People who have lost their right hand below the elbow need a powered hand that they steer with two muscle signals from the forearm. It has to hold a cup, pinch a small object, grip a key against the side of the index finger, carry a shopping bag and press a button with a straight finger. The product is a myoelectric prosthetic right hand on its own table stand. The stand shows the hand, powers it for demonstration and keeps it upright in every pose.

The hand must look slim and finished, with no wires outside. It has to hold smooth objects without slipping. A grip must last without draining the battery, and a knock must not ruin a drive. Use is indoors and dry. A small workshop builds and repairs it. It is a middle-priced product: cost matters, but not ahead of function.

The wrist unit and the two-cell battery supply are already in use and can't change.

| Target | Value |
|---|---|
| Yearly volume | 50 |
| Thickness of palm and wrist, without digits | 30 mm at most |
| Width of palm, without thumb | 85 mm at most |
| Wrist shoulder to longest fingertip | 215 mm at most |
| Mass with stand and battery | 550 g at most |
| Press at the middle of the pad | 10 N each finger, 10.8 N thumb |
| Held at the fingertips | 1 kg each, 4 kg on four |
| Bag on four hooked fingers | 20 kg, 50 N a finger |
| Full bend of any digit, unloaded | 1.2 s at most |
| Supply | 7.4 V |
| Wrist unit | takes an M12 x 1.5 male thread |

The designer's answer:

## What the grips ask of a knuckle

Two load cases size a finger.

- **Bag:** 50 N pulls along the palm at the middle joint, 39 mm from the knuckle. With the knuckle bent 60° the first segment leans 57.5°, so the moment is 50 × 39 × sin 57.5° = 1.64 N m. The drive only has to hold this.
- **Press:** 10 N at the pad, which the motor has to produce.

The outer joint will be coupled to the knuckle, so the fingertip moves further than a stiff finger would. The open middle finger is worst. Its pad's middle lies 34 mm beyond the outer joint, which turns 1.11 times as fast as the knuckle. The effective lever is 39 + 34 + 1.11 × 34 = 111 mm, and the knuckle needs 1.11 N m.

## Where five motors fit

| Choice | Taken | Alternative, and why it loses |
|---|---|---|
| Finger motor | N20, 10 x 12 mm, upright in the palm | In the first segment: beside the link only 9.4 mm is free between the plates |
| Knuckle drive | Worm, 20:1 for the fingers and 16:1 for the thumb | Spur gears: they run back under the bag and need a brake |
| Outer joint | Rigid crossed link | Tendon: it only pulls, so a straight finger can't press a button |
| Thumb swing | Servo, rod and crank | Servo on the thumb's axis: a grip puts 0.62 N m on it, against 0.28 N m rated |
| Finger gearbox | 150:1 | 250:1: 48°/s, so 90° takes 1.9 s |

Four fingers at 19 mm pitch leave 0.6 mm between knuckle blocks 18.4 mm wide. The servo stands upright in the lower palm, with the control board in front of it.

## A worm that presses and then holds

| Axis | Needed | Given at the current limit |
|---|---|---|
| Finger knuckle | 1.11 N m | 0.158 × 20 × 0.38 = 1.20 N m |
| Thumb knuckle | 10.8 N × 102 mm = 1.10 N m | 0.18 × 16 × 0.43 = 1.24 N m |
| Thumb swing | moves unloaded | 0.28 × 1.6 = 0.45 N m, rated |

The efficiencies, 38% for the fingers and 43% for the thumb, are estimates. Friction is also what holds the grip. Well-greased steel at a friction of 0.1 holds a lead angle of only about 6.1°. With 16 teeth on a finger's wheel the worm would stand at 6.8°, and the gearbox's own friction would have to supply the rest. That is too little to trust with a 20 kg bag above someone's feet, so the finger wheels have 20 teeth, the most that a bend in 1.2 s allows, and their worms stand at 5.5°. These still slip below a friction of 0.09, so the controller also holds any worm that its encoder sees creep: at a friction of 0.05 that asks 408 × 0.0021 × tan 2.4° = 0.036 N m of a motor that lastingly gives 0.46 / (20 × 0.38) = 0.061 N m. The thumb carries no bag and keeps 16 teeth and 6.8°, since 20 teeth would slow its bend to 60 / 48 = 1.25 s; it does lean on its gearbox's friction. The worms' hold and the controller's both have to be tested.

The wheel's pitch radius is 4.02 mm, so the bag puts 1.64 / 0.00402 = 408 N along the worm. A 5 x 10 x 4 mm thrust ball bearing takes it under a flange of the brass case. The motor's shaft floats in a D socket and carries none of it. The wheel is throated, so its teeth bear along lines. Worm and wheel are both hardened.

The knuckle shaft runs in two brass cheeks with 3.4 mm of bearing length together: 408 / (4.47 × 3.4) = 27 MPa.

A 1.5 mm coiled pin joins wheel and shaft. At 1.9 kN in double shear it parts at 0.95 kN × 4.5 mm = 4.3 N m, 2.6 times the bag's moment. A hard knock should cost this pin and not a gear, which the fingers' finer teeth have still to prove: they then carry 4.3 / 0.00402 = 1070 N, and if that breaks them the pin must be weaker.

## An open frame for the first segment

Two 0.91 mm spring-steel plates carry the load, and nylon shells only cover them. Beside the stop notch a plate is 7.3 mm wide. The bag bends it there with 25 × sin 57.5° × 33 = 700 N mm, about 87 MPa.

The link's lever at the outer joint is 4.1 mm at both ends of travel. Pressing with the middle of its pad, a finger loads the link most when closed. With the tip folded 107°, a short finger's effective lever is 30 − 11 + 1.18 × 30 = 54 mm, so it presses with 1.20 / 0.054 = 22 N, and the link carries 22 × 30 / 4.1 = 161 N. It is 1.21 mm thick and at least 3.7 mm wide, and buckles at about 700 N, so it can push as well as pull.

## Two thumb positions that need no current

The thumb swings 72° between key grip and opposition. A 4.5 mm horn, a 27.3 mm rod and a 7.6 mm crank turn 169° of servo travel into that swing. In opposition horn and rod lie in line, so the grip can't turn the servo. In the key grip the arm presses on a steel dowel. Between the two the thumb can move but shouldn't grip.

In opposition 10.8 N at the thumb's pad gives 10.8 × sin 35° × 100 mm = 0.62 N m about the swing axis. The crank is a slit clamp set to slip at 0.9 N m, which spares the servo in a knock.

## Materials and processes for fifty hands

| Pieces | Material | Process, and what it asks |
|---|---|---|
| Frame, cover, blocks, shells, tips, thumb arm, stand | PA12 | Powder printing: no tools, 0.2 mm play, bores reamed |
| Pads | Silicone | Moulded over the nylon, keyed through holes |
| Gear case | Brass C360 | Milled, bores reamed |
| Worm, thumb shaft; wheel | 420; 16MnCr5 | Turned or hobbed, hardened, ground |
| Knuckle shaft, tip pin, wrist stud | 42CrMo4 | Turned |
| Middle pin, bushes, rod sleeves | Phosphor bronze | Turned |
| Side plates, links | Stainless 301 | Laser-cut; fits reamed or broached |
| Tip blade, rod, crank | Stainless 304 | Laser-cut, reamed |
| Motor plate | 42CrMo4 | Laser-cut, seats milled |
| Wrist plate, thumb bracket | Aluminium 6061-T6 | Milled |
| Stand plate, nut bars | Mild steel S235 | Laser-cut, zinc plated |
| Control board, fuse board | FR4 | Circuit boards, parts soldered on |

Injection moulds for this many nylon shapes can't pay back at 50 a year. Gearmotors, servo, thrust bearings, battery, connectors, screws, dowels and coiled pins are bought.

## Wrist, stand and wiring

The wrist stud is steel with a 9.8 mm neck and a 4 mm bore. 4 kg on the open fingertips bends it more than the bag does: 39 N × 164 mm = 6.4 N m over 89.8 mm³ is 71 MPa. Four M3 screws reach into steel bars in the nylon frame, so no thread sits in nylon there.

Supply and muscle signals pass through the stud to a plug that fits through an M12 thread. Finger leads run down the open front of the palm. The thumb's lead lies in a bow beside its shaft, which gives the 4 mm that the swing takes. No lead runs outside, though this one may show in the arm's mouth; if so, a flap must cover it. The controller chops each finger motor at 1.1 A and the thumb's at 0.92 A.

## Building it and getting back in

Each digit is a complete unit. Worm, shim and bearing enter the case from below, the motor and its plate close it, and the segment is built on the shaft. The thumb joins its arm, and the arm is hung on its shaft. Each finger then drops onto the frame and takes one M3 screw from the back.

The board goes in after the digits, so all seven plugs lie open. The padded cover closes the palm with four M2 screws from the back. One finger can be changed by opening the cover, pulling its plug and removing its screw.

## Check against the brief

| Target | Verdict |
|---|---|
| 50 a year | Moulds only for the silicone, and hobs for two kinds of wheel; whether the workshop has the hours for 50 isn't worked out yet |
| Thickness 30 mm | Met: 26 mm at the wrist's heel, 22.6 mm at the palm |
| Width 85 mm | Met: 76.4 mm |
| Length 215 mm | Met: about 191 mm, fingers straight |
| Mass 550 g | Estimated at 420 to 480 g, and up to about 20 cm³ × 1.7 g = 34 g more for gussets and back in aluminium instead of nylon; to be weighed |
| Press 10 N, 10.8 N | Not shown yet: by the estimated efficiency the middle finger, which is the weakest, gives 1.20 / 0.111 = 10.8 N, where a wheel of 16 teeth would give 9.8 N. The thumb reaches 12 N by the same sum. To be tested; below 35% efficiency the fingers' current limit must rise, and below 38% the thumb's |
| 1 kg a fingertip, 4 kg on four | At the middle of the pad 9.8 N × 111 mm = 1.09 N m at most for each worm to hold; to be tested |
| 20 kg bag | Not met yet: the nylon gussets can't be trusted with it. Side plates, shear pins and wrist stud have margin by these sums. The knuckle shaft, the worm's core and the fingers' finer teeth under the bag's 408 N still need theirs; then these, the changed frame and the worm's hold without current are to be tested |
| Bend in 1.2 s | Fingers 90 / 77.6 = 1.16 s, thumb 60 / 60 = 1.0 s; to be tested |
| 7.4 V, M12 x 1.5 | Thread met: the stud is M12 x 1.5. The battery gives 7.4 V, but the gearmotors are 6 V types; a life test must show that they last, or their winding must change |
| Upright in every pose | Not shown: the centre of mass with thumb opposed and fingers bent has to be worked out over the 37 mm deep foot, which must grow if it falls outside |
| Smooth objects | Silicone covers palm and fingertips; to be tested, with a softer grade if they slip |
| Cost | Not costed; parts and hours must be priced before release |

Weak spots, all still open; the gussets must change, and the buyer has to be asked about the rest:

- Full press is for about half a second, then the worm holds. At the motor's lasting torque the middle finger gives 0.46 / 0.111 = 4.1 N.
- At the very end of the middle finger the press falls to about 7.7 N.
- The frame's gussets see roughly 30 MPa under the bag, by estimate. The motors then sway against the palm cover, which has little margin at its upper screws. Printed PA12 breaks at about 48 MPa, and a crack would drop the bag, so the gussets and the back they stand on must become one aluminium piece in the frame; its section, mass and price have to be worked out, and the load on the cover's screws with them.
- A lasting backward push on a straight finger may make the cover creep from about 36 N, by estimate; the thickness that prevents it has to be found.
- Joints are greased and open, so dirt gets in.
- A crank that has slipped more than about 15° has to be set back by hand.

The model below still has the nylon gussets. They must change before release, since a bag hangs on them.

design.py (build123d, millimetres) builds the pieces and their assembly, and ends with product, the parts list, where each made piece names the folder of its shop programs. Its other words: bodies: what moves as one, the first standing still; joins: how the copies of a body hold; joints: a tree, each at 0 in the pose drawn; stops: copies that meet at the end of a range; loops: pins that close a linkage; couples: gears, screws, belts and cables; cables: drawn only; order: each copy with the way it comes from, and how far; show: about six seconds of the product at work; yearly: how many are made in a year; spec: the ratings, loads, sizes and flows of such a product; drives: what moves each axis; tools: tool points with their payload. Part 1 of 3:

FILE: design.py
"""Myoelectric prosthetic right hand on its stand: five worm-driven digits and a servo that swings the thumb."""
import functools
import math

from build123d import *


CUT = Mode.SUBTRACT
KEEP = Mode.INTERSECT
FAR = 60                                # reach of a cut that runs right out of a piece
LEAD_IN = 0.3
SUNK_M1_6, SUNK_M2, SUNK_M2_5, SUNK_M3 = (1.8, 3.2), (2.4, 4.5), (2.9, 5.7), (3.4, 6.8)   # clearance hole and countersink

# ---- Digit: origin on the knuckle axis, x toward the palm side, y along the axis, z along the digit
REST = -2.5                             # lean of the first segment at full extension
FIRST = 39                              # knuckle to middle joint
TIP_LEAN = 9                            # of the tip against the first segment at full extension
FINGER_RANGE, THUMB_RANGE = 90, 60
HOOK = 60                               # a finger's knuckle in the hook grip
GROUND_PIN = (-3.6, 5.6)                # the link's pin in the gear case
TIP_PIN = (4.4, 4.4)                    # the link's pin in the tip, from the middle joint
DOWEL_D, DOWEL_SEAT, KNUCKLE_DOWEL_L = 2, 2.03, 12               # set with retaining compound
TIP_PIN_D, TIP_PIN_SEAT, TIP_PIN_Y = 2.6, 2.63, (-3.2, 5.25)     # its shoulder stops on the blade
OVERRUN = 1                             # past full extension, until the side plates meet the knuckle's dowel

# Worm drive: the wheel is throated, so that its teeth bear on the worm along lines; both are hardened and packed with grease
# the wheel's teeth, module, the worm's lead, and the wheel's diameters at its rim and in its throat; the fingers' finer worms hold the bag
GEARS = {"finger": (20, 0.4, 1.264, 9.5, 9.12), "thumb": (16, 0.5, 1.58, 9.8, 9.3)}
PRESSURE_ANGLE, BACKLASH = 20, 0.04
WORM_D, WORM_X = 4.2, 6.3
WORM_OD, WORM_ROOT = 4.9, 2.95                  # topped, so that it passes its bearings
THREAD_Z = (-2.3, 2.3)
RELIEF_D, RELIEF_Z = 2.9, -4.8
JOURNAL_D, WORM_BORE, JOURNAL_PLAY = 2.5, 5, 0.03                # the journals above and below the thread
COLLAR_D, COLLAR_T = 8, 0.8
SHIM_T, END_PLAY = 0.2, 0.05            # the shim is picked from 0.1 to 0.3 to give this play
SPIGOT_D, SPIGOT_L, SPIGOT_SEAT = 4.45, 0.6, (4.5, 0.9)          # centres the motor plate on the worm
SOCKET_D, SOCKET_FLAT, SOCKET_MOUTH, SOCKET_DEPTH = 3.1, 1.05, 4.1, 8.4     # the uncut D-shaft of an N20 floats in it; the mouth is round
PILOT_D, PILOT_X, PILOT_DEPTH = 2.5, -0.25, 8.8                  # leads the broach and takes its chips
WHEEL_D = GEARS["finger"][0] * GEARS["finger"][2] / math.pi          # the pitch circle, the same for fingers and thumb
WHEEL_W, THROAT_W = 3, 2.4
WHEEL_HUB_D, WHEEL_HUB = 5.8, (-3, 2.2)
BEARING_BORE, BEARING_OD, BEARING_W, BEARING_RING_T = 5, 10, 4, 1.1          # thrust ball bearing F5-10M
SHAFT_D, SQUARE_SIZE, SHAFT_PLAY, SQUARE_PRESS = 4.5, 3.17, 0.03, 0.02
CROSS_PIN_D, SHEAR_PIN_L, SHEAR_PIN_ANGLE = 1.5, 8, 45           # through two teeth that never mesh; it shears at 4.3 N m, which should be before a tooth breaks

# N20 gearmotor with Hall encoder
N20_X, N20_Y, N20_GEARBOX, N20_CAN, N20_ENCODER = 10, 12, 9, 15, 4.5
N20_HOLES, N20_TAP, N20_BOSS_D, N20_BOSS_SEAT, N20_BOSS_H = 9, 2.4, 4, 4.03, 0.7
N20_SHAFT_D, N20_FLAT, N20_SHAFT_L, N20_FLAT_L = 3, 1, 10, 8
ENCODER_X, ENCODER_Y, ENCODER_Z, MAGNET_D = (-5.6, 5), 11.6, (-25.8, -24.8), 7.7     # its board, from the motor's face

# Gear case
CASE_HALF, CASE_BACK, CASE_FRONT, CASE_TOP = 5.2, -3, 8.3, 4
CHEEK_X, CHEEK_TOP_R, NOSE_HALF, NOSE_R = 6.3, 2, 3.3, 0.8       # ahead of its round-topped cheeks the case narrows to a nose round the worm
FLANGE_FRONT, FLANGE_TOP, CASE_BOTTOM = 11.1, -8.4, -9.4         # the thrust bearing lies under this flange
EAR_R, CASE_FILLET = 1.9, 1.7
GAP_Y, GAP_Z, GAP_FRONT, BRIDGE_BACK = (-3.1, 2.3), (-5.4, 2.6), 5.1, 4.5    # room for the wheel
STEP_Y, STEP_Z = 3.9, -2.6                                       # room for the link
BRIDGE_Z = GAP_Z[1]
MOUNT_Z, MOUNT_WALL, MOUNT_RECESS_D = -11.3, 2.3, 6.2            # M3 from the back, which ends short of the thrust bearing, and the room for its head
BEARING_Z = CASE_BOTTOM - BEARING_W
COLLAR_TOP = BEARING_Z - SHIM_T
FOOT_X, CRADLE_D, CASE_FOOT = 3.2, 10.1, COLLAR_TOP - COLLAR_T - END_PLAY    # the foot cradles the bearing and carries the motor plate
PLATE_SCREWS, PLATE_TAP, PLATE_DRILL = [(-0.7, -3.4), (-0.7, 3.4)], 4.2, 5   # M2, class 12.9
SMALL_TAP, SMALL_DRILL = 3.3, 4                                  # depths of the M1.6 holes

# Knuckle block and motor plate
BLOCK_HALF, BLOCK_FRONT, BLOCK_TOP, BLOCK_BOTTOM, BLOCK_R = 9.2, 12.3, -5.3, -23.5, 4.3
SHOULDER_X, SHOULDER_Z = 7.2, -7.4      # a facet runs from each side of a finger's block to its hood
THUMB_BLOCK_HALF, THUMB_BLOCK_R, THUMB_TOP_R, THUMB_TAPER_Z = 8.2, 3.4, 4.6, -12
HOOD_Y, HOOD_TOP, HOOD_BACK, HOOD_NOSE, HOOD_FOOT = (-4.3, 4), 5, 4.6, 9.7, 11.2      # open on the link's side
THUMB_HOOD_HALF, THUMB_HOOD_NOSE, THUMB_HOOD_R = 4.6, 11.2, 0.8
HOOD_BEVEL, HOOD_BLEND, BLOCK_BEVEL = 0.6, 1, 0.4
LAND_HALF, LAND_H = 4, 0.3              # the land runs down the front of the thumb's block
MOTOR_PLATE_T, WING_X, WING_HALF = 2.66, (3.9, 8.7), 6.9         # the plate's wings key the block
MOTOR_SCREW_SEAT, PLATE_HOLE_D = (3.5, 1.8), 2.2                 # the socket heads lie 0.2 below the plate's face
MOTOR_PLATE_Z = CASE_FOOT - MOTOR_PLATE_T
MOTOR_END = MOTOR_PLATE_Z - N20_GEARBOX - N20_CAN - N20_ENCODER
PLAY = 0.2                              # round a sintered piece
LIP_X, LIP_TOP, GUARD_Z = (-6.8, -5.9), 8.8, -4.3                # the guard behind each knuckle, and its root
THRUST_Y, THRUST_TOP = (1.8, 5.1), -0.5 # the frame's horns, between the wheel and the side plates
GUSSET_Y, GUSSET_FRONT, GUSSET_TOP = (6.3, 8), 7.5, -6.5         # the frame's, inside both sides of each block
GUSSET_WAIST, GUSSET_WAIST_R, GUSSET_NOSE = (3.3, -17), 10, 0    # their edge passes behind the plate's wings and stays deep past the knuckle's screw
GUSSET_ROOT, SPINE_X, SPINE_TOP = (-27.5, -43.5), -0.6, -19.6    # their roots taper into the thick back behind the motors

# First segment
SHEET_T, BLADE_T = 0.91, 1.52
SHELL_IN, SHELL_HALF, SHELL_R = 6.3, 7.7, 4.3
PLATE_IN = SHELL_IN - SHEET_T
SEGMENT_ROWS = [(-6, -5.8, 7.8), (11, -6.5, 8.3), (30, -7.4, 8.5), (48, -6.6, 8)]    # z, back, front
SEAM_X, SEAM_GAP = 6.4, 0.2
CHEEK_R, PLATE_R = 4.3, 3.7
BACK_WALL_X, BACK_WALL_Z, LINK_NOTCH_Z = -5.3, (10.5, 34), 12.6
COVER_Z, COVER_LIP, LIP_HALF = (11.3, 30.6), 29.3, 4.4           # the cover's top is level across the front, and rises to the shells
GROOVE_HALF, GROOVE_END, GROOVE_X, GROOVE_WALL = 2.1, 18, 6.2, 1
GROOVE_TOP = 28.6                       # its floor ends short of the folded tip's blade
CHANNEL_HALF = 1.6                      # the thumb's groove, which runs the cover's whole length
TAB_X, TAB_Z = (1.9, 3.7), (12.4, 17)
PLATE_WINDOW = ((-1.4, 2.4), (19.5, 33))
CLIP_X, CLIP_Z = 4.8, (25.5, 28.5)      # the cover's upper tabs; only the thumb's show in the seam
LINE_W, LINE_DEPTH = 0.4, 0.2           # the fine seam across the cover
PIN_D, PIN_END_D = 3.5, 3                                        # middle pin
LINK_Y, LINK_T, LINK_EYES = 4.04, 1.21, (1.85, 2.1)
HEAD_D, HEAD_Y, HEAD_RIM = 3, 7.6, 0.3  # countersunk M1.6, with a head 1 high

# Tip: origin on the middle joint
COLLAR_Z, PAD_Z, FACET, HUB_R, HUB_HALF = 7.8, 14, 8.7, 4.6, 5.25
TIP_SCREW, TIP_SCREW_SEAT, TIP_RECESS_D = (4.6, 10.5), 1.7, 3.6
BLADE_R, BLADE_TOP, TIP_PIN_DEPTH = 3.4, 12.9, 7.8
PAD_T, KEY_D = 2.2, 1.8                 # silicone over the core, and its keying holes
TIPS = {"short": (24.5, 26, 23, 1, 0), "medium": (29, 26, 23, 1, 0), "long": (33.5, 26, 23, 1, 0),
        "thumb": (20, 0.5, 25.5, 1.15, 2)}   # bend's height, bend, length beyond it, width factor, seam's set-back
TIP_ROOT, TIP_KNEE = (1.7, 8, 7.4), (1.3, 6.9, 6.9)              # centre, half depth, half width
TIP_NOSE = [(0.25, 1), (0.38, 1), (0.52, 0.98), (0.68, 0.91), (0.82, 0.77), (0.92, 0.56), (0.975, 0.33), (1, 0.08)]   # share of length, share of girth
TIP_FULLNESS, TIP_BLEND = 2.5, 2

# ---- Palm: world axes, x out of the palm, y toward the thumb
FINGER_PITCH, KNUCKLE_X = 19, -5
FINGER_Y = [(k - 1.5) * FINGER_PITCH for k in range(4)]         # little, ring, middle, index
KNUCKLE_Z = [122, 129, 133, 127.5]
FLEX = [0, 1.4, 3, 6, 1.5]
PALM_T, PALM_FRONT, RIM_X = 22.6, 10.6, 6.5                      # from the back to the crest of the pad
PALM_BACK = PALM_FRONT - PALM_T
WRIST_Z, NOTCH_Z = 38, 81
WALL, BACK_IN, FLOOR_Z, CEILING_T = 1.7, -9.8, 43.5, 3
PALM_ROWS = [(38, -24.4, -29.6, 36.6, -11.8), (53, -31.4, -35, 36.6, -12), (68, -36, -38, 36.6, -12), (84, -37.6, -38.8, 36.4, -12),
             (100, -37.7, -38.2, 35.3, -12), (116, -37.7, -37, 35.3, -11.8), (132, -37.7, -36.2, 35.3, -11.8)]   # z, little side at the rim and at the back, thumb side at the rim, back
PALM_SIDE, PALM_SHOULDER = 37.6, -1     # the thumb side, and where it turns in toward the rim
PALM_R, PALM_CROWN, RIM_FACET = 3.5, 0.5, (2.4, 0.7)             # the facet runs down the little finger's side, beside the pad
NOTCH_EDGE = [(10.2, 37), (11, 48), (10, 58), (6.8, 71), (5.4, NOTCH_Z)]      # y, z
PAD_STEP_Y, PAD_TOPS = (-20.6, -1.6, 16), (113.6, 121.9, 126.1, 119.6)       # the pad's steps; the two high ones cushion their folded fingers
PAD_EDGE_R, PAD_STEP_R, PAD_FLOOR = 1.8, 0.8, 8.2                # its edges at the thumb and at the steps; its deepest hollow
SKIRT, WING_DEPTH = (1.6, 9.5), 3       # behind the rim it wraps the blocks' corners (depth, height), and the sides of its steps run back further
PAD_ROWS = [(37, -24, 36.4), (44, -27.6, 36.4), (52, -31, 36.4), (60, -33.8, 36.4), (68, -35.9, 36.4), (75, -37, 36.4), (81, -37.5, 36.4), (86, -37.6, 36),
            (91, -37.7, 35.2), (95, -37.7, 34.5), (99, -37.7, 34.3), (103, -37.8, 34.7), (107, -37.9, 35.4), (112, -38, 35.6), (117, -38, 35.6), (122, -38, 35.6), (127, -38, 35.6)]   # z, both edges
# y, z, half width, half height, share of the way from the floor to the crest: under the four fingers and across them, down the little finger's side, and round the thumb's notch
PAD_MOUNDS = [(-30.5, 107.5, 8, 8.5, 1), (-10.5, 116, 6, 8.5, 1), (8, 120, 6, 8, 1), (26, 112.5, 6.5, 8, 1), (-26, 102, 13, 12, 0.3), (10, 112, 36, 17, 0.34),
              (-32, 80, 12, 13, 0.9), (-26, 65, 13, 14, 0.9), (-17, 50, 14, 14, 1), (19, 84, 19, 9.5, 1), (9, 61, 7.5, 27, 0.95)]
PAD_FULLNESS, PAD_SPANS, PAD_SIDE_W, PAD_FALL_W = 1.6, 24, 2.6, 9    # of the mounds; its sections; the steep side at the little finger, and the round one at the thumb
COVER_DROP = 9.8                        # of the cover's steps below the knuckles
COVER_T, COVER_INSET, INDEX_RELIEF, KEY_CONE = 1, 1.4, (24.6, 101, 109), (3.4, 2.4)
BUTTRESS_X, BUTTRESS_Y = -11.2, (7.4, 10.8)                      # thickens the notch's wall behind the pad
PILLAR_Y, PILLAR_TOP, LEDGE_Y, LEDGE_Z = (-25.7, 3.4), 56.6, 1.2, 53         # the frame is solid beside the servo, from the wrist to the servo's posts
SPINE_Z = (77, 82)                      # the thick back begins here
WELL_D, WELL_BACK, WELL_DROP, WELL_LIP = 10, 0.7, 0.7, 0.4       # the index motor's magnet runs in this well, set back from its axis and below its end
BOARD_BOSSES = [(4.5, 60.3), (-31.8, 73)]                        # y, z
BOSSES = [(-FINGER_PITCH, 93), (FINGER_PITCH, 93), *BOARD_BOSSES]
KEY_HOLES = [(-22, 43.4), (-3, 45), (-24, 66), (-13, 68), (-2, 68), (-20, 82), (-6, 82), (-28, 90), (-8, 98), (8, 88), (26, 88), (-30, 95.5), (9, 102), (19, 102), (26, 98)]
TOP_KEYS, INDEX_KEYS = [(y, drop) for y in (-3.4, 2) for drop in (12.6, 20)], [(-2.8, 12.6)]     # from each knuckle
BOSS_D, BOSS_CAP, INSERT_L, COVER_SCREW_X = 5.8, 0.3, 3, -10
PEGS = [(-30.8, 60.4), (0, 99), (6.6, 47.6), (-16.9, 41.2)]      # y, z; they make the cover carry with the frame
PEG_D, PEG_L, LUG_D, PEG_SLOT = 3, 3, 5.2, 0.6                   # the first locates the cover; the others sit in slots that point at it
COVER_HOLE_D = 2.6                      # ISO 273 coarse for M2
BOARD_X, BOARD_T, BOARD_LEFT, BOARD_Z = 3.2, 0.8, -28, (45.5, 75.9)          # ahead of the servo, with its sockets toward the cover
BOSS_X = BOARD_X + BOARD_T
SOCKET_PITCH, SOCKET_Y, SOCKET_Z = 10.2, -3, (63.5, 69.3, 75.4)              # the mouths of the motors' sockets
SERVO_SOCKET, SUPPLY_SOCKET = (-2, 49, 0), (-18.8, 52.9, 90)     # y, z, turn
LOW_SOCKET, PLUG_L = (4.3, 1.4), 2      # depth and height of a JST ACH, whose plug drops in flush; how far a Pico-Lock's plug stands out
POSTS = [(-8.1, 65.7), (-20.2, 61.8), (-7.2, 57)]                # y, z; they pass through the board and set a grip's load on the servo's case
POST_D, POST_HOLE_D, FILM_T = 2.2, 2.8, 0.1
LINING_T, LINING = 0.4, [(-15.6, 45), (2.6, 45), (2.6, 86), (-22, 86), (-22, 78.6), (-33, 78.6), (-33, 64.5), (-27.5, 64.5), (-27.5, 59.6), (-15.6, 59.6)]
BULGE, BULGE_Z = [(0, -26.4), (1.1, -23.5), (1.1, -13), (0, -5.5)], (46, 62)     # over the supply's socket the cover is thicker outward instead

# Thumb
THUMB_AXIS = (-4, 19.5)
SWING, SWING_RANGE = 35, 72             # from the key grip in the palm's plane to opposition, where the pads of thumb and index finger meet
THUMB_KNUCKLE, THUMB_TILT, THUMB_ROLL = (47, 4.5, 77), 52.5, 35
BARREL_R, ARM_Z, BARREL_BEVEL, END_BEVEL = 7.6, (42.1, 73.4), (2, 2.8), 2
POST_R, POST_TOP, COLLAR_WALL = 4.5, 79.9, 0.8                   # a post rises from the barrel to a collar under the notch's ceiling
# the arm's sections: where each plane cuts the top and the underside (x, z), then its rounds (y, depth below the top, radius):
# the crown, both edges of the bevel, the flank, the belly, and two on the far side
ARM_ROWS = [((0.3, 78.6), (0.3, 39), [(2.4, 3, 3), (-4.8, 2.8, 0), (-7.5, 6.8, 0), (-1.5, 30, 6), (0, 32.6, 7), (2, 30, 5.5), (5.5, 6.4, 2)]),
            ((6, 75.8), (10.5, 42.8), [(2.6, 3, 3), (-5.8, 2.6, 0), (-8.3, 6.2, 0), (-3.2, 22.4, 5), (1.2, 27.3, 6), (5.8, 22, 5), (6, 5, 2)]),
            ((12.5, 73.9), (22.6, 48.4), [(3.2, 3, 3), (-6.8, 3.6, 0), (-9.1, 7, 0), (-3.2, 16.4, 4.5), (4, 22.4, 5), (8.8, 18.2, 4.5), (7, 5.4, 2)])]
BRACKET_T, BRACKET_HALF, BRACKET_END_R, BRACKET_SCREWS = 4.2, 5.2, 3.8, (-27, -33.2)
HORN_R, CRANK, CRANK_T = 4.5, 7.6, 3.42                          # half a turn of the horn swings the crank from dead centre to dead centre
CRANK_HUB, CRANK_EYE, CRANK_BORE, EYE_ANGLE = 3.4, 2.3, 3.98, 58 # it lies in a slot in the back of the arm, where it can slip 30 degrees either way
CLAMP_Y, CLAMP_TOP, CLAMP_SLIT = 3.2, 5.3, 0.6                   # its screw is set so that the crank slips on the shaft at 0.9 N m
CRANK_TOP = ARM_Z[1] + CRANK_T
SLEEVE_D, SLEEVE_BORE, SLEEVE_H = 3, 2.05, 1.4
ROD_T, ROD_EYE, ROD_HALF = 1.21, 2.4, 1.5
STOP_D, STOP_SEAT, STOP_L, STOP_R, STOP_ANGLE = 3, 2.98, 12, 6, 225      # the dowel that ends the swing both ways, and sets a slipped crank right again
BUSH_D, BUSH_L, BUSH_FLANGE_D, BUSH_FLANGE_T = 6, 3, 8, 1
NYLON_SEAT, NYLON_SEAT_DEPTH = BUSH_D - 0.03, CEILING_T + 2      # the bush sits tighter in the frame, where the reamer runs on past it
ARM_PIN_Z, ARM_PIN_L, ARM_PIN_PILOT = 50, 14, 1.45               # its hole is sintered small and drilled to size
ROD_WINDOW = [(-1.8, 0), (-1.8, 12), (-12, 12), (-12, 8.4), (-10.2, 8.4), (-9.2, 5), (-9.2, 0)]
WINDOW_X, WINDOW_Z, MOUTH_Z = (-9.6, -1.2), (66, 70), (63, 70)   # the thumb's lead and plug pass the frame's window and the arm's mouth
THUMB_SHAFT_D, THUMB_SHAFT_Z, SHAFT_HEAD_D, SHAFT_HEAD_T = 4, (37, 83.8), 5.6, 0.95

# Micro servo 23 x 12
SERVO_AXIS, SERVO_TOP = (-4.3, -8.5), 72
SERVO_L, SERVO_W, SERVO_H, SERVO_NOSE, SERVO_HOLES = 23, 12, 27.5, 6, 28
SERVO_EAR_Z, SERVO_EAR_T, SPLINE_D, SPLINE_H = SERVO_TOP - 8.5, 1.5, 4.8, 2.3
SERVO_POST, SERVO_POST_H, SERVO_POST_X, DRIVER_D = 2.3, 4.2, 1.5, 3.2
SERVO_FACE = SERVO_AXIS[0] + SERVO_W / 2
POST_L = RIM_X - SERVO_FACE - 2 * FILM_T
SERVO_SCREWS = [SERVO_AXIS[1] + SERVO_NOSE - SERVO_L / 2 + side * SERVO_HOLES / 2 for side in (-1, 1)]

# Wrist and stand
WRIST_SIZE, WRIST_R, WRIST_T = (22, 52), 4, 4                    # the plate sunk in the stand
HEEL_HALF, HEEL_Y, HEEL_T = 13, (10.9, 28.4), 3                  # the step under the thumb, which overhangs the stand's rim
HEEL_R, HEEL_EDGE_R = (3, 8), 1.5       # its corners at the palm and at its end, and its upper edge
HEEL_SCREW, HEEL_SCREW_D, HEEL_SCREW_L = (7.6, 23.8), 2, 8       # a brass grub screw bears on the stand's deck, so that the hand can't rock on its stud
WRIST_CENTRE, STUD_BORE = (0, -7), 4                             # the hand's lead is potted in this bore
STUD_D, STUD_PITCH, STUD_L = 12, 1.5, 11.5                       # the M12 x 1.5 stud that prosthetic wrist units take
STUD_SEAT, STUD_PRESS = 12.5, 0.04
STUD_HEAD_D, STUD_HEAD_T, NECK_D, NECK_L, NECK_R = 15, 1.2, 9.8, 4.4, 0.5
BAR_Y, BAR_HOLES = (-22.3, 4.5), (-7, 3)                         # two tapped bars lie in slots of the frame
BAR_X, BAR_W, BAR_T, BAR_Z = (-9.7, 5.7), 5.4, 3.04, 41.2
FRAME_SCREWS = [(x, y) for y in BAR_Y for x in BAR_HOLES]
STAND_BOTTOM, STAND_TOP = (37, 68, 7), (28, 57.5, 6)       # depth, width, corner
STAND_WALL, STAND_PLATE_T, STAND_PLATE_Z, STAND_SCREW_Y = 2.4, 2.28, 0.5, 27
SOCKET_BOSS_D, SOCKET_BOSS_Z, LOCK_Z, LOCK_L = 16.4, 27.8, 31.2, 8           # a set screw from the back holds the stud in the stand
BATTERY, BATTERY_X, BATTERY_PAD_T = (24, 44, 12), 1.2, 0.8
SWELL, GUARD_T, GUARD_END, GUARD_FOOT = 1.5, 1, 22.4, (7, 30.4)  # the battery's guard, and the room under it
GUARD_NOTCH = (-4.4, 13)                                         # x, z
PANEL_Z, SWITCH_Y, SWITCH_CUT, INLET_D, INLET_AT = 24.2, -17.5, (13.4, 8.6), 7, (-1.4, 14)
CONNECTOR, CONNECTOR_AT = (5.8, 21, 8.4), (9.2, -7)              # the hand's plug in the stand's socket; the plug passes an M12 thread
FUSE_BOARD, FUSE_BOARD_Z, FUSE_BOARD_T = ((-11.5, 11.5), (2.5, 26)), 29.6, 1     # under the stand's deck, facing down
FUSE_BOARD_SCREWS, BATTERY_SOCKET = [(-8.6, 22.4), (8.6, 22.4)], (0, 18.8, 180)


# ---------------------------------------------------------------- helpers
def brick(x, y, z, mode=Mode.ADD):
    """A box between limits."""
    with Locations((min(x), min(y), min(z))):
        Box(*(abs(b - a) for a, b in (x, y, z)), align=Align.MIN, mode=mode)


def rod(d, start, way, length, mode=Mode.ADD, end_d=None):
    """A cylinder, or a cone that ends at end_d, from start along way."""
    plane = Plane(start, z_dir=way)
    add(Solid.make_cylinder(d / 2, length, plane) if end_d is None else Solid.make_cone(d / 2, end_d / 2, length, plane), mode=mode)


def drilled(d, start, way, depth):
    """A blind hole that ends in the drill's point."""
    rod(d, start, way, depth, CUT)
    rod(d, Vector(start) + Vector(way) * depth, way, 0.3 * d, CUT, end_d=0)


def lead_in(d, start, way):
    """The chamfer at the mouth of a bore."""
    rod(d + 2 * LEAD_IN, start, way, LEAD_IN, CUT, end_d=d)


def countersunk(d, head, start, way, depth):
    """A clearance hole with a 90 degree seat."""
    rod(d, start, way, depth, CUT)
    rod(head, start, way, (head - d) / 2, CUT, end_d=d)
    rod(head, start, -Vector(way), 1, CUT)


def outline(*corners):
    """A face through corners (u, v) or (u, v, radius)."""
    with BuildSketch() as sketch:
        with BuildLine():
            Polyline(*[c[:2] for c in corners], close=True)
        make_face()
        for c in corners:
            if len(c) == 3:
                fillet(sketch.vertices().sort_by_distance((c[0], c[1], 0))[0], c[2])
    return sketch.face()


def belt(*circles):
    """A face wrapped round circles (u, v, radius), counter-clockwise; a negative radius is a hollow, and none a corner."""
    spans = []
    for (u, v, r), (p, q, s) in zip(circles, circles[1:] + circles[:1]):
        a = math.atan2(q - v, p - u) - math.acos((r - s) / math.hypot(p - u, q - v))
        spans.append((Vector(u + r * math.cos(a), v + r * math.sin(a)), Vector(p + s * math.cos(a), q + s * math.sin(a))))
    edges = []
    for (a, b), (c, _) in zip(spans, spans[1:] + spans[:1]):
        edges += [Edge.make_line(a, b)] + ([Edge.make_tangent_arc(b, b - a, c)] if b != c else [])
    return Face(Wire(edges))


def flatted(d, flat, angle=0):
    """A round section with one flat, which faces angle."""
    with BuildSketch() as sketch:
        Circle(d / 2)
        with PolarLocations(flat + d / 2, 1, angle):
            Rectangle(d, d, mode=CUT)
    return sketch.face()


def across(face, y0, y1, mode=Mode.ADD):
    """Extrudes a side view (x, z) from y0 to y1."""
    extrude(Plane.XZ.offset(-y0) * face, amount=y1 - y0, dir=(0, 1, 0), mode=mode)


def upward(face, z0, z1, mode=Mode.ADD):
    """Extrudes a plan (x, y) from z0 to z1."""
    extrude(Plane.XY.offset(z0) * face, amount=z1 - z0, dir=(0, 0, 1), mode=mode)


def forward(face, x0, x1, mode=Mode.ADD):
    """Extrudes a front view (y, z) from x0 to x1."""
    extrude(Plane.YZ.offset(x0) * face, amount=x1 - x0, dir=(1, 0, 0), mode=mode)


def rounded_box(x, y, r):
    return outline((x[0], y[0], r), (x[1], y[0], r), (x[1], y[1], r), (x[0], y[1], r))


def turned(*corners):
    """Revolves a profile of (diameter, z) about Z."""
    revolve(Plane.XZ * outline(*[(d / 2, z) for d, z in corners]), Axis.Z)


def polar(r, angle):
    return r * math.cos(math.radians(angle)), r * math.sin(math.radians(angle))


def swung(point, angle):
    """A side-view point, turned toward the palm side."""
    a = math.radians(angle)
    return point[0] * math.cos(a) + point[1] * math.sin(a), point[1] * math.cos(a) - point[0] * math.sin(a)


def tip_pin_at(flex, lean):
    x, z = swung(TIP_PIN, lean)
    return swung((x, z + FIRST), REST + flex)


LINK = round(math.dist(GROUND_PIN, tip_pin_at(0, TIP_LEAN)), 2)


def tip_lean(flex):
    """The middle joint's angle that the link gives at this knuckle angle."""
    low, high = 0, 130
    for _ in range(40):
        mid = (low + high) / 2
        low, high = (mid, high) if math.dist(GROUND_PIN, tip_pin_at(flex, mid)) > LINK else (low, mid)
    return low


# no grip turns the servo: in opposition horn and rod stand in dead centre, and the key grip, just short of the other dead centre, presses the arm on its dowel
CRANK_OFFSET = math.sqrt(CRANK ** 2 - HORN_R ** 2)
ROD = math.sqrt(math.dist(SERVO_AXIS, THUMB_AXIS) ** 2 - CRANK_OFFSET ** 2)
OPPOSED = math.atan2(THUMB_AXIS[1] - SERVO_AXIS[1], THUMB_AXIS[0] - SERVO_AXIS[0]) + math.atan(CRANK_OFFSET / ROD) + math.acos(HORN_R / CRANK)
CRANK_ANGLE = math.degrees(OPPOSED) - (90 - SWING_RANGE)         # on the arm
STOP_PIN = tuple(a + b for a, b in zip(THUMB_AXIS, polar(STOP_R, STOP_ANGLE)))


def horn_angle(swing):
    """The horn's direction at this swing of the thumb."""
    pin = Vector(*THUMB_AXIS) + Vector(*polar(CRANK, CRANK_ANGLE + 90 - swing)) - Vector(*SERVO_AXIS)
    return math.degrees(math.atan2(pin.Y, pin.X) - math.acos(min((pin.length ** 2 + HORN_R ** 2 - ROD ** 2) / (2 * pin.length * HORN_R), 1)))


# ---------------------------------------------------------------- knuckle
def case_corners(front, r):
    return [(CASE_BACK + 0.3, CASE_FOOT + 0.3, 0.3), (FLANGE_FRONT - 0.3, CASE_FOOT + 0.3, 0.3), (FLANGE_FRONT - 0.6, FLANGE_TOP - 0.6, 0.6),
            (front + CASE_FILLET, FLANGE_TOP + CASE_FILLET, -CASE_FILLET), (front - r, CASE_TOP - r, r),
            (0.6, CASE_TOP + CASE_FILLET, -CASE_FILLET), (*GROUND_PIN, EAR_R), (CASE_BACK - CASE_FILLET, 0.4, -CASE_FILLET)]


CASE_CORNERS = case_corners(CASE_FRONT, NOSE_R)


def make_gear_case():
    with BuildPart() as case:
        across(belt(*case_corners(CHEEK_X, CHEEK_TOP_R)), -CASE_HALF, CASE_HALF)
        across(belt(*CASE_CORNERS), -NOSE_HALF, NOSE_HALF)
        forward(rounded_box(GAP_Y, (GAP_Z[0], FAR), CASE_FILLET), -FAR, BRIDGE_BACK, CUT)
        forward(rounded_box(GAP_Y, GAP_Z, CASE_FILLET), -FAR, GAP_FRONT, CUT)
        brick((-FAR, FAR), (STEP_Y, FAR), (STEP_Z, FAR), CUT)
        brick((FOOT_X, FAR), (-FAR, FAR), (-FAR, CASE_BOTTOM), CUT)
        rod(CRADLE_D, (WORM_X, 0, CASE_BOTTOM), (0, 0, -1), FAR, CUT)
        rod(SHAFT_D, (0, -FAR, 0), (0, 1, 0), 2 * FAR, CUT)
        rod(DOWEL_SEAT, (GROUND_PIN[0], -FAR, GROUND_PIN[1]), (0, 1, 0), 2 * FAR, CUT)
        lead_in(SHAFT_D, (0, -CASE_HALF, 0), (0, 1, 0))
        lead_in(DOWEL_SEAT, (GROUND_PIN[0], STEP_Y, GROUND_PIN[1]), (0, -1, 0))
        lead_in(WORM_BORE, (WORM_X, 0, CASE_BOTTOM), (0, 0, 1))
        for d, top in ((WORM_BORE, BRIDGE_Z), (JOURNAL_D, FAR)):
            rod(d, (WORM_X, 0, CASE_BOTTOM), (0, 0, 1), top - CASE_BOTTOM, CUT)
        rod(3, (CASE_BACK, 0, MOUNT_Z), (1, 0, 0), WORM_X - CASE_BACK, CUT)
        for x, y in PLATE_SCREWS:
            drilled(2, (x, y, CASE_FOOT), (0, 0, 1), PLATE_TAP)
            drilled(1.6, (x, y, CASE_FOOT), (0, 0, 1), PLATE_DRILL)
    return case.part


def block_plan(half, r, grow=0.0):
    half, front = half + grow, BLOCK_FRONT + grow
    return outline((CASE_BACK, -half, 0.6), (front, -half, r + grow), (front, half, r + grow), (CASE_BACK, half, 0.6))


def motor_pocket(back, r):
    return rounded_box((back, WORM_X + N20_X / 2 + PLAY), (-N20_Y / 2 - PLAY, N20_Y / 2 + PLAY), r)


def gusset_outline(grow=0.0):
    front, top, low = GUSSET_FRONT + grow, GUSSET_TOP + grow, BLOCK_BOTTOM - 1
    waist = (GUSSET_WAIST[0] + grow, GUSSET_WAIST[1] + grow, GUSSET_WAIST_R)
    return outline((CASE_BACK - 1, low), (front, low), (front, BLOCK_BOTTOM + 1.5 + grow), waist, (GUSSET_NOSE + grow, top), (CASE_BACK - 1, top))


def case_room(front, r):
    """Side view of the case with its play; it slides in from behind and stands on the floor."""
    return outline((-FAR, CASE_BOTTOM), (FLANGE_FRONT + PLAY, CASE_BOTTOM), (FLANGE_FRONT + PLAY, FLANGE_TOP + PLAY, 0.8),
                   (front + PLAY, FLANGE_TOP + PLAY, CASE_FILLET - PLAY), (front + PLAY, CASE_TOP + PLAY, r + PLAY), (-FAR, CASE_TOP + PLAY))


def drive_pockets():
    """Cuts the room for case, worm, thrust bearing, motor plate and motor."""
    across(case_room(CHEEK_X, CHEEK_TOP_R), -CASE_HALF - PLAY, CASE_HALF + PLAY, CUT)
    across(case_room(CASE_FRONT, NOSE_R), -NOSE_HALF - PLAY, NOSE_HALF + PLAY, CUT)
    rod(WORM_BORE + 2 * PLAY, (WORM_X, 0, CASE_BOTTOM), (0, 0, 1), BRIDGE_Z - CASE_BOTTOM, CUT)
    rod(BEARING_OD + 2.5 * PLAY, (WORM_X, 0, CASE_BOTTOM), (0, 0, -1), CASE_BOTTOM - CASE_FOOT, CUT)
    brick((-FAR, FOOT_X + PLAY), (-CASE_HALF - PLAY, CASE_HALF + PLAY), (CASE_FOOT, CASE_BOTTOM), CUT)
    upward(motor_pocket(-FAR, 1), -FAR, CASE_FOOT, CUT)
    upward(rounded_box((WING_X[0] - PLAY, WING_X[1] + PLAY), (-WING_HALF - PLAY, WING_HALF + PLAY), 0.5), -FAR, CASE_FOOT, CUT)


def make_knuckle_block():
    with BuildPart() as block:
        upward(block_plan(BLOCK_HALF, BLOCK_R), BLOCK_BOTTOM, BLOCK_TOP)
        chamfer(block.edges().group_by(Axis.Z)[0] + block.edges().group_by(Axis.Z)[-1], BLOCK_BEVEL)
        with BuildPart():
            across(outline((HOOD_BACK, BLOCK_TOP - 1), (HOOD_FOOT, BLOCK_TOP - 1), (HOOD_FOOT, BLOCK_TOP), (HOOD_NOSE, HOOD_TOP), (HOOD_BACK, HOOD_TOP)), *HOOD_Y)
            chamfer([edge for edge in edges() if edge.center().X > HOOD_NOSE - 0.1 and edge.center().Z > BLOCK_TOP + 1], HOOD_BEVEL)
        # the hood's sides blend into the block
        for side, y in zip((-1, 1), HOOD_Y):
            toe = y + side * HOOD_BLEND
            blend = outline((y, BLOCK_TOP), (toe, BLOCK_TOP), (toe, BLOCK_TOP + HOOD_BLEND), (y, BLOCK_TOP + HOOD_BLEND))
            forward(blend - Pos(toe, BLOCK_TOP + HOOD_BLEND) * Face(Wire.make_circle(HOOD_BLEND)), HOOD_BACK, HOOD_FOOT - 2 * HOOD_BEVEL)
            upward(outline((SHOULDER_X, side * BLOCK_HALF), (HOOD_FOOT, y), (FAR, y), (FAR, side * BLOCK_HALF)), SHOULDER_Z, 0, CUT)
        # the first segment folds down into this step
        across(outline((HOOD_FOOT, 0), (HOOD_FOOT, FLANGE_TOP + 0.7), (BLOCK_FRONT + 1, FLANGE_TOP - 0.6), (BLOCK_FRONT + 1, 0)), -FAR, FAR, CUT)
        drive_pockets()
        brick((-FAR, CASE_FRONT + PLAY), (0, CASE_HALF + PLAY), (BLOCK_TOP, CASE_TOP - NOSE_R), CUT)
        across(case_room(CASE_FRONT, NOSE_R) & outline((0, 0), (FAR, 0), (FAR, FAR), (0, FAR)), 0, FAR, CUT)
        across(gusset_outline(PLAY), -GUSSET_Y[1] - PLAY, GUSSET_Y[1] + PLAY, CUT)
    return block.part


def make_thumb_block():
    """The thumb folds less far than a finger, so its hood runs on flush with the block's front."""
    half = THUMB_HOOD_HALF
    with BuildPart() as block:
        loft([Plane.XY.offset(z) * block_plan(THUMB_BLOCK_HALF, r) for z, r in ((BLOCK_BOTTOM, THUMB_BLOCK_R), (THUMB_TAPER_Z, THUMB_BLOCK_R), (BLOCK_TOP, THUMB_TOP_R))], ruled=True)
        chamfer(block.edges().group_by(Axis.Z)[0], BLOCK_BEVEL)
        land = outline((BLOCK_FRONT - 1, -LAND_HALF), (BLOCK_FRONT + LAND_H, 1 - LAND_HALF), (BLOCK_FRONT + LAND_H, LAND_HALF - 1), (BLOCK_FRONT - 1, LAND_HALF))
        upward(land, BLOCK_BOTTOM + BLOCK_BEVEL, BLOCK_TOP)
        loft([Plane.XY.offset(z) * outline((HOOD_BACK, -half), (front, -half, THUMB_HOOD_R), (front, half, THUMB_HOOD_R), (HOOD_BACK, half))
              for z, front in ((BLOCK_TOP, BLOCK_FRONT), (HOOD_TOP, THUMB_HOOD_NOSE))], ruled=True)
        drive_pockets()
    return block.part


def make_motor_plate():
    with BuildPart() as plate:
        upward(rounded_box((CASE_BACK + 0.1, WORM_X + N20_X / 2), (-N20_Y / 2, N20_Y / 2), 0.8), 0, MOTOR_PLATE_T)
        upward(rounded_box(WING_X, (-WING_HALF, WING_HALF), 0.5), 0, MOTOR_PLATE_T)
        rod(N20_BOSS_SEAT, (WORM_X, 0, 0), (0, 0, 1), MOTOR_PLATE_T, CUT)
        rod(SPIGOT_SEAT[0], (WORM_X, 0, MOTOR_PLATE_T), (0, 0, -1), SPIGOT_SEAT[1], CUT)
        for side in (-1, 1):
            for d, depth in ((SUNK_M1_6[0], MOTOR_PLATE_T), MOTOR_SCREW_SEAT):
                rod(d, (WORM_X, side * N20_HOLES / 2, MOTOR_PLATE_T), (0, 0, -1), depth, CUT)
        for x, y in PLATE_SCREWS:
            rod(PLATE_HOLE_D, (x, y, 0), (0, 0, 1), MOTOR_PLATE_T, CUT)
    return plate.part


def groove_width(r, lead):
    return lead / 2 + 2 * (r - WORM_D / 2) * math.tan(math.radians(PRESSURE_ANGLE))


THRUST_Z, WORM_END = COLLAR_TOP - COLLAR_T, COLLAR_TOP - COLLAR_T - SPIGOT_L
WORM_PROFILE = [(JOURNAL_D - 0.5, CASE_TOP), (JOURNAL_D - JOURNAL_PLAY, CASE_TOP - 0.25), (JOURNAL_D - JOURNAL_PLAY, THREAD_Z[1]), (JOURNAL_D + 0.7, THREAD_Z[1]),
                (WORM_OD, THREAD_Z[1] - 0.45), (WORM_OD, THREAD_Z[0]), (RELIEF_D, THREAD_Z[0]), (RELIEF_D, RELIEF_Z), (WORM_BORE - 0.6, RELIEF_Z),
                (WORM_BORE - JOURNAL_PLAY, RELIEF_Z - LEAD_IN), (WORM_BORE - JOURNAL_PLAY, COLLAR_TOP), (COLLAR_D, COLLAR_TOP)]
SPIGOT_PROFILE = [(SPIGOT_D - 0.3, WORM_END), (SPIGOT_D, WORM_END + 0.15), (SPIGOT_D, THRUST_Z), (COLLAR_D, THRUST_Z)]


def make_worm(kind="finger"):
    lead = GEARS[kind][2]
    with BuildPart() as worm:
        turned((0, CASE_TOP), *WORM_PROFILE, *SPIGOT_PROFILE[::-1], (0, WORM_END))
        root, top = WORM_ROOT / 2, WORM_OD / 2 + 0.1
        low, high = groove_width(root, lead) / 2, groove_width(top, lead) / 2
        section = outline((root, -low), (top, -high), (top, high), (root, low))
        turn = Solid.sweep(Plane.XZ * section, Wire([Edge.make_helix(lead, lead, WORM_D / 2)]), is_frenet=True)
        for k in range(-2, 3):
            add(Pos(0, 0, (k - 0.5) * lead) * turn, mode=CUT)
        drilled(SOCKET_D, (0, 0, WORM_END), (0, 0, 1), SOCKET_MOUTH)
        lead_in(SOCKET_D, (0, 0, WORM_END), (0, 0, 1))
        drilled(PILOT_D, (PILOT_X, 0, WORM_END), (0, 0, 1), PILOT_DEPTH)
        upward(flatted(SOCKET_D, SOCKET_FLAT), WORM_END, WORM_END + SOCKET_DEPTH, CUT)
    return worm.part


def make_thumb_worm():
    return make_worm("thumb")


def hob_tip(y, module):
    """How far the hob, which is the worm with taller teeth, reaches toward the wheel's axis, at y from the middle of the throat."""
    return math.sqrt((WORM_D / 2 + 1.25 * module) ** 2 - y ** 2)


def wheel_flank(y, side, kind):
    """One flank from root to tip, as the worm's thread generates it at y from the middle of the throat; its tooth stands on the x axis."""
    module, lead = GEARS[kind][1:3]
    points, first, last = [], hob_tip(y, module), WORM_D / 2 - 0.9 * module
    for k in range(6):
        u = first + (last - first) * k / 5
        r = math.hypot(u, y)
        along = side * (groove_width(r, lead) - BACKLASH) / 2 - lead * math.atan2(y, u) / math.tau
        slope = side * math.tan(math.radians(PRESSURE_ANGLE)) * u / r + lead * y / (math.tau * r ** 2)
        contact = (WORM_X - u - WHEEL_D / 2) / slope if k else 0
        points.append(Vector(WORM_X - u, -contact, y).rotate(Axis.Z, math.degrees((contact - along) / (WHEEL_D / 2))))
    return points


def tooth_gap(y, kind):
    near, far = wheel_flank(y, -1, kind), [point.rotate(Axis.Z, 360 / GEARS[kind][0]) for point in wheel_flank(y, 1, kind)]
    return Face(Wire([Edge.make_spline(near), Edge.make_line(near[-1], far[-1]), Edge.make_spline(far[::-1]), Edge.make_line(far[0], near[0])]))


def make_worm_wheel(kind="finger"):
    """A tooth stands at each end of the shear pin."""
    teeth, _, _, wheel_od, throat_d = GEARS[kind]
    (low, high), half, bore, hub, rim = WHEEL_HUB, WHEEL_W / 2, SHAFT_D / 2, WHEEL_HUB_D / 2, wheel_od / 2
    with BuildPart() as gap:
        loft([tooth_gap(share * (half + 0.05), kind) for share in (-1, -0.5, 0, 0.5, 1)])
    with BuildPart() as wheel:
        with BuildSketch(Plane.XZ):
            with BuildLine():
                throat = ThreePointArc((rim, -THROAT_W / 2), (throat_d / 2, 0), (rim, THROAT_W / 2))
                Polyline(throat @ 1, (rim, half), (hub, half), (hub, high), (bore, high), (bore, low), (hub, low), (hub, -half), (rim, -half), throat @ 0)
            make_face()
        revolve(axis=Axis.Z)
        with PolarLocations(0, teeth, SHEAR_PIN_ANGLE):
            add(gap.part, mode=CUT)
        rod(CROSS_PIN_D, (*polar(-wheel_od, SHEAR_PIN_ANGLE), 0), (*polar(1, SHEAR_PIN_ANGLE), 0), 2 * wheel_od, CUT)
    return wheel.part


def make_thumb_worm_wheel():
    return make_worm_wheel("thumb")


def tapped_ends(half):
    for side in (-1, 1):
        drilled(1.6, (0, 0, side * half), (0, 0, -side), SMALL_TAP)
        drilled(1.25, (0, 0, side * half), (0, 0, -side), SMALL_DRILL)


def both_ends(half):
    """A whole profile from its upper half."""
    return [(0, half[0][1]), *half, *[(d, -z) for d, z in half[::-1]], (0, -half[0][1])]


PIN_HALF = SHELL_IN - 0.05                # short of the shells, so that the screws clamp the side plates on the shoulders
SHAFT_PROFILE = [(SHAFT_D - 0.6, PIN_HALF), (SHAFT_D - SHAFT_PLAY, PIN_HALF - LEAD_IN)]
SQUARE_HALF = SQUARE_SIZE / 2


def square(half):
    return outline((-half, -half), (half, -half), (half, half), (-half, half))

def make_knuckle_shaft():
    with BuildPart() as shaft:
        turned(*both_ends(SHAFT_PROFILE))
        rod(CROSS_PIN_D, (*polar(-SHAFT_D, SHEAR_PIN_ANGLE), 0), (*polar(1, SHEAR_PIN_ANGLE), 0), 2 * SHAFT_D, CUT)
        for side in (-1, 1):
            upward(square(SHAFT_D) - square(SQUARE_HALF), *sorted((side * PLATE_IN, side * SHELL_IN)), CUT)
        tapped_ends(PIN_HALF)
    return shaft.part


PIN_PROFILE = [(PIN_END_D - 0.4, PIN_HALF), (PIN_END_D - SHAFT_PLAY, PIN_HALF - 0.2), (PIN_END_D - SHAFT_PLAY, PLATE_IN), (PIN_D - SHAFT_PLAY, PLATE_IN)]


def make_middle_pin():
    with BuildPart() as pin:
        turned(*both_ends(PIN_PROFILE))
        tapped_ends(PIN_HALF)
    return pin.part


# ---------------------------------------------------------------- first segment
def make_side_plate():
    with BuildPart() as plate:
        upward(belt((0, 0, PLATE_R), (1.1, 0.4, 3.9), (3.5, COVER_Z[1], 2), (-0.3, FIRST + 1.6, PLATE_R - 0.3)), 0, SHEET_T)
        upward(square(SQUARE_HALF - SQUARE_PRESS / 2), 0, SHEET_T, CUT)
        # the notch that stops on the knuckle's dowel
        upward(belt((*swung(GROUND_PIN, OVERRUN - REST), DOWEL_D / 2), (*swung(GROUND_PIN, -30), DOWEL_D / 2 + 2 * PLAY)), 0, SHEET_T, CUT)
        rod(PIN_END_D, (0, FIRST, 0), (0, 0, 1), SHEET_T, CUT)
        upward(rounded_box((TAB_X[0] - 0.1, TAB_X[1] + 0.1), (TAB_Z[0] - 0.1, TAB_Z[1] + 0.1), 0.2), 0, SHEET_T, CUT)
        upward(rounded_box(*PLATE_WINDOW, 1.5), 0, SHEET_T, CUT)
        upward(rounded_box((CLIP_X - PLAY, FAR), (CLIP_Z[0] - PLAY, CLIP_Z[1] + PLAY), PLAY), 0, SHEET_T, CUT)
    return plate.part


@functools.cache
def segment_skin(inset=0.0):
    half = SHELL_HALF - inset
    return Solid.make_loft([(Plane.XY.offset(z) * rounded_box((back + inset, front - inset), (-half, half), SHELL_R - inset)).outer_wire() for z, back, front in SEGMENT_ROWS])


@functools.cache
def make_right_shell():
    with BuildPart() as shell:
        add(segment_skin())
        side_view = outline((-CHEEK_R, -CHEEK_R, CHEEK_R - 0.1), (CHEEK_R, -CHEEK_R, CHEEK_R - 0.1), (4.9, COVER_Z[0] - 0.4, 0.8), (SEAM_X, COVER_Z[0] - 0.2), (SEAM_X, COVER_Z[1] + 0.6),
                            (2.8, FIRST + 7.3, 4.5), (-6.6, FIRST + 7.3, 3), (-6.2, BACK_WALL_Z[1]), (-9, BACK_WALL_Z[1]), (-9, BACK_WALL_Z[0]), (-5.1, BACK_WALL_Z[0]))
        across(side_view, 0.05, FAR, KEEP)
        upward(outline((BACK_WALL_X, -1), (FAR, -1), (FAR, SHELL_IN), (-PLATE_R - PLAY, SHELL_IN), (BACK_WALL_X + PLAY, PLATE_IN - 0.1), (BACK_WALL_X, 4.6)), -FAR, FAR, CUT)
        brick((-FAR, FAR), (-1, PLATE_IN + 0.1), (BACK_WALL_Z[1], FAR), CUT)
        brick((-FAR, FAR), (-1, SHELL_IN), (-FAR, BACK_WALL_Z[0]), CUT)
        brick((-FAR, FAR), (LINK_Y - PLAY, PLATE_IN + 0.1), (-FAR, LINK_NOTCH_Z), CUT)
        for z in (0, FIRST):
            countersunk(*SUNK_M1_6, (0, HEAD_Y - HEAD_RIM + (SUNK_M1_6[1] - HEAD_D) / 2, z), (0, -1, 0), 2)
    return shell.part


def make_left_shell():
    with BuildPart() as shell:
        add(mirror(make_right_shell(), Plane.XZ, mode=Mode.PRIVATE))
    return shell.part


def make_thumb_right_shell():
    with BuildPart() as shell:
        add(make_right_shell())
        brick((CLIP_X - SEAM_GAP, FAR), (0, FAR), (CLIP_Z[0] - SEAM_GAP, CLIP_Z[1] + SEAM_GAP), CUT)
    return shell.part


def make_thumb_left_shell():
    with BuildPart() as shell:
        add(mirror(make_thumb_right_shell(), Plane.XZ, mode=Mode.PRIVATE))
    return shell.part


def cover_body(clip_reach, groove_half, groove_end):
    """Four tabs sit in the side plates; a rib closes the groove from behind."""
    seam, (low, high), rib = SEAM_X + SEAM_GAP, COVER_Z, groove_half + GROOVE_WALL
    with BuildPart() as cover:
        brick((seam, FAR), (-FAR, FAR), COVER_Z)
        for side in (-1, 1):
            brick((CLIP_X, seam), (side * PLATE_IN, side * clip_reach), CLIP_Z)
        add(segment_skin(), mode=KEEP)
        forward(outline((-LIP_HALF, COVER_LIP), (LIP_HALF, COVER_LIP), (SHELL_HALF, high + 1), (-SHELL_HALF, high + 1)), seam, FAR, CUT)
        brick((TAB_X[0], seam), (0.1 - PLATE_IN, PLATE_IN - 0.1), (low, GROOVE_END))
        upward(rounded_box(TAB_X, (0.1 - SHELL_IN, SHELL_IN - 0.1), 0.1), *TAB_Z)
        brick((GROOVE_X - GROOVE_WALL, seam), (-rib, rib), (GROOVE_END, GROOVE_TOP))
        upward(rounded_box((GROOVE_X, FAR), (-groove_half, groove_half), 0.4), groove_end, high, CUT)
    return cover.part


def make_front_cover():
    with BuildPart() as line:
        brick((SEAM_X, FAR), (-FAR, FAR), (GROOVE_END - LINE_W, GROOVE_END))
        add(segment_skin(LINE_DEPTH), mode=CUT)
    with BuildPart() as cover:
        add(cover_body(SHELL_IN - 0.1, GROOVE_HALF, GROOVE_END))
        add(line.part, mode=CUT)
    return cover.part


def make_thumb_cover():
    """Hollowed where it rolls over the hood."""
    with BuildPart() as cover:
        add(cover_body(SHELL_HALF, CHANNEL_HALF, 0))
        rod(2 * (math.hypot(THUMB_HOOD_NOSE, HOOD_TOP) + 2 * PLAY), (0, 0.1 - PLATE_IN, 0), (0, 1, 0), 2 * (PLATE_IN - 0.1), CUT)
    return cover.part


def make_link():
    """A grip pulls it, and a push with the finger's end presses it."""
    with BuildPart() as link:
        upward(belt((0, 0, LINK_EYES[0]), (0, LINK, LINK_EYES[1])), 0, LINK_T)
        for y in (0, LINK):
            rod(DOWEL_D + SHAFT_PLAY, (0, y, 0), (0, 0, 1), LINK_T, CUT)
    return link.part


TIP_PIN_PROFILE = [(DOWEL_D - 0.4, TIP_PIN_Y[0]), (DOWEL_D, TIP_PIN_Y[0] + 0.2), (DOWEL_D, BLADE_T / 2), (TIP_PIN_D, BLADE_T / 2),
                   (TIP_PIN_D, STEP_Y), (DOWEL_D, STEP_Y), (DOWEL_D, TIP_PIN_Y[1])]


def make_tip_pin():
    with BuildPart() as pin:
        turned((0, TIP_PIN_Y[0]), *TIP_PIN_PROFILE, (0, TIP_PIN_Y[1]))
    return pin.part


# ---------------------------------------------------------------- tips
def oval(a, b):
    """A full oval, a deep and b wide each way, that starts at its back."""
    turns = [math.pi + k * math.pi / 8 for k in range(16)]
    reach = [(abs(math.cos(t)) ** TIP_FULLNESS + abs(math.sin(t)) ** TIP_FULLNESS) ** (-1 / TIP_FULLNESS) for t in turns]
    return Wire([Edge.make_spline([Vector(a * r * math.cos(t), b * r * math.sin(t)) for t, r in zip(turns, reach)], periodic=True, parameters=list(range(17)))])


def tip_bend(kind):
    """The place of the rigid bend, with z along the outer part."""
    return Pos(TIP_KNEE[0], 0, TIPS[kind][0]) * Rot(0, TIPS[kind][1], 0)


@functools.cache
def tip_skin(kind, inset=0.0):
    height, bend, length, width, _ = TIPS[kind]
    (centre, a0, b0), (knee, a, b) = TIP_ROOT, TIP_KNEE
    a, b, length = a - inset, b * width - inset, length - inset * 1.2
    mitre, bent = oval(a / math.cos(math.radians(bend / 2)), b), tip_bend(kind)
    below = Pos(knee, 0, height - TIP_BLEND) * Rot(0, bend / 2, 0) * mitre
    crease = bent * Rot(0, -bend / 2, 0) * Pos(TIP_BLEND / 2 * math.sin(math.radians(bend / 2)), 0, 0) * mitre
    above = bent * Pos(0, 0, TIP_BLEND) * Rot(0, -bend / 2, 0) * mitre
    root = Solid.make_loft([Pos(centre, 0, PAD_Z - 0.5 if inset else COLLAR_Z) * oval(a0 - inset, b0 * width - inset), below])
    nose = [bent * Pos(0, 0, u * length) * oval(a * g, b * g) for u, g in TIP_NOSE]
    return root.fuse(*(Solid.make_loft(sections) for sections in ([below, crease, above], [above, nose[0]], nose)))


def pad_side(kind):
    """Side view of all that lies on the pad's side of its seam."""
    height, _, length, _, back = TIPS[kind]
    end = (tip_bend(kind) * Pos(0.1 - back, 0, length + 8)).position
    return outline((TIP_KNEE[0] - back, PAD_Z), (FAR, PAD_Z), (FAR, end.Z), (end.X, end.Z), (TIP_KNEE[0] - 0.3 - back, height))


@functools.cache
def tip_core(kind):
    with BuildPart() as core:
        add(tip_skin(kind, PAD_T))
        for u in (3, 11):
            rod(KEY_D, (tip_bend(kind) * Pos(1.4, -10, u)).position, (0, 1, 0), 20, CUT)
    return core.part


def collar_facets():
    """Plan of what is cut from the collar below the pad."""
    return outline((FACET - 10, -10), (FAR, -10), (FAR, 10), (FACET - 10, 10), (FACET - 1.2, 1.2), (FACET - 1.2, -1.2))


@functools.cache
def tip_body(kind):
    """The tip before its slot and holes."""
    with BuildPart() as body:
        add(tip_skin(kind))
        across(pad_side(kind), -FAR, FAR, CUT)
        add(tip_core(kind))
        upward(collar_facets(), 0, PAD_Z, CUT)
        across(belt((0, 0, HUB_R), (*TIP_PIN, 2.2), (1.4, COLLAR_Z + 0.2, 1), (-2.4, COLLAR_Z + 0.2, 1)), -HUB_HALF, HUB_HALF)
        across(belt((2.6, -2, 2.4), (1.6, 3, 5.6), (4.6, COLLAR_Z - 1.4, 2), (1, COLLAR_Z - 0.4, 1)), 0, STEP_Y - 0.8)
        brick((-0.6, FAR), (STEP_Y, FAR), (-FAR, COLLAR_Z), CUT)
    return body.part


def screw_side(kind):
    return 1 if kind == "thumb" else -1


def tip(kind):
    side = screw_side(kind)
    with BuildPart() as part:
        add(tip_body(kind))
        slot = outline((-BLADE_R - PLAY, -FAR), (FAR, -FAR), (FAR, BLADE_TOP + PLAY), (1.4, BLADE_TOP + PLAY), (-BLADE_R - PLAY, 1.5))
        across(slot, *sorted((side * BLADE_T / 2, -side * (BLADE_T / 2 + PLAY))), CUT)
        rod(PIN_D, (0, -FAR, 0), (0, 1, 0), 2 * FAR, CUT)
        lead_in(PIN_D, (0, -HUB_HALF, 0), (0, 1, 0))
        drilled(DOWEL_SEAT, (TIP_PIN[0], STEP_Y, TIP_PIN[1]), (0, -1, 0), TIP_PIN_DEPTH)
        rod(TIP_PIN_SEAT, (TIP_PIN[0], STEP_Y, TIP_PIN[1]), (0, -1, 0), STEP_Y, CUT)
        rod(TIP_RECESS_D, (TIP_SCREW[0], side * TIP_SCREW_SEAT, TIP_SCREW[1]), (0, side, 0), FAR, CUT)
        rod(1.9, (TIP_SCREW[0], -side * 2.1, TIP_SCREW[1]), (0, side, 0), FAR, CUT)
    return part.part


def tip_pad(kind):
    with BuildPart() as pad:
        add(tip_skin(kind))
        across(pad_side(kind), -FAR, FAR, KEEP)
        add(tip_core(kind), mode=CUT)
    return pad.part


def make_short_tip():
    return tip("short")


def make_medium_tip():
    return tip("medium")


def make_long_tip():
    return tip("long")


def make_thumb_tip():
    return tip("thumb")


def make_short_pad():
    return tip_pad("short")


def make_medium_pad():
    return tip_pad("medium")


def make_long_pad():
    return tip_pad("long")


def make_thumb_pad():
    return tip_pad("thumb")
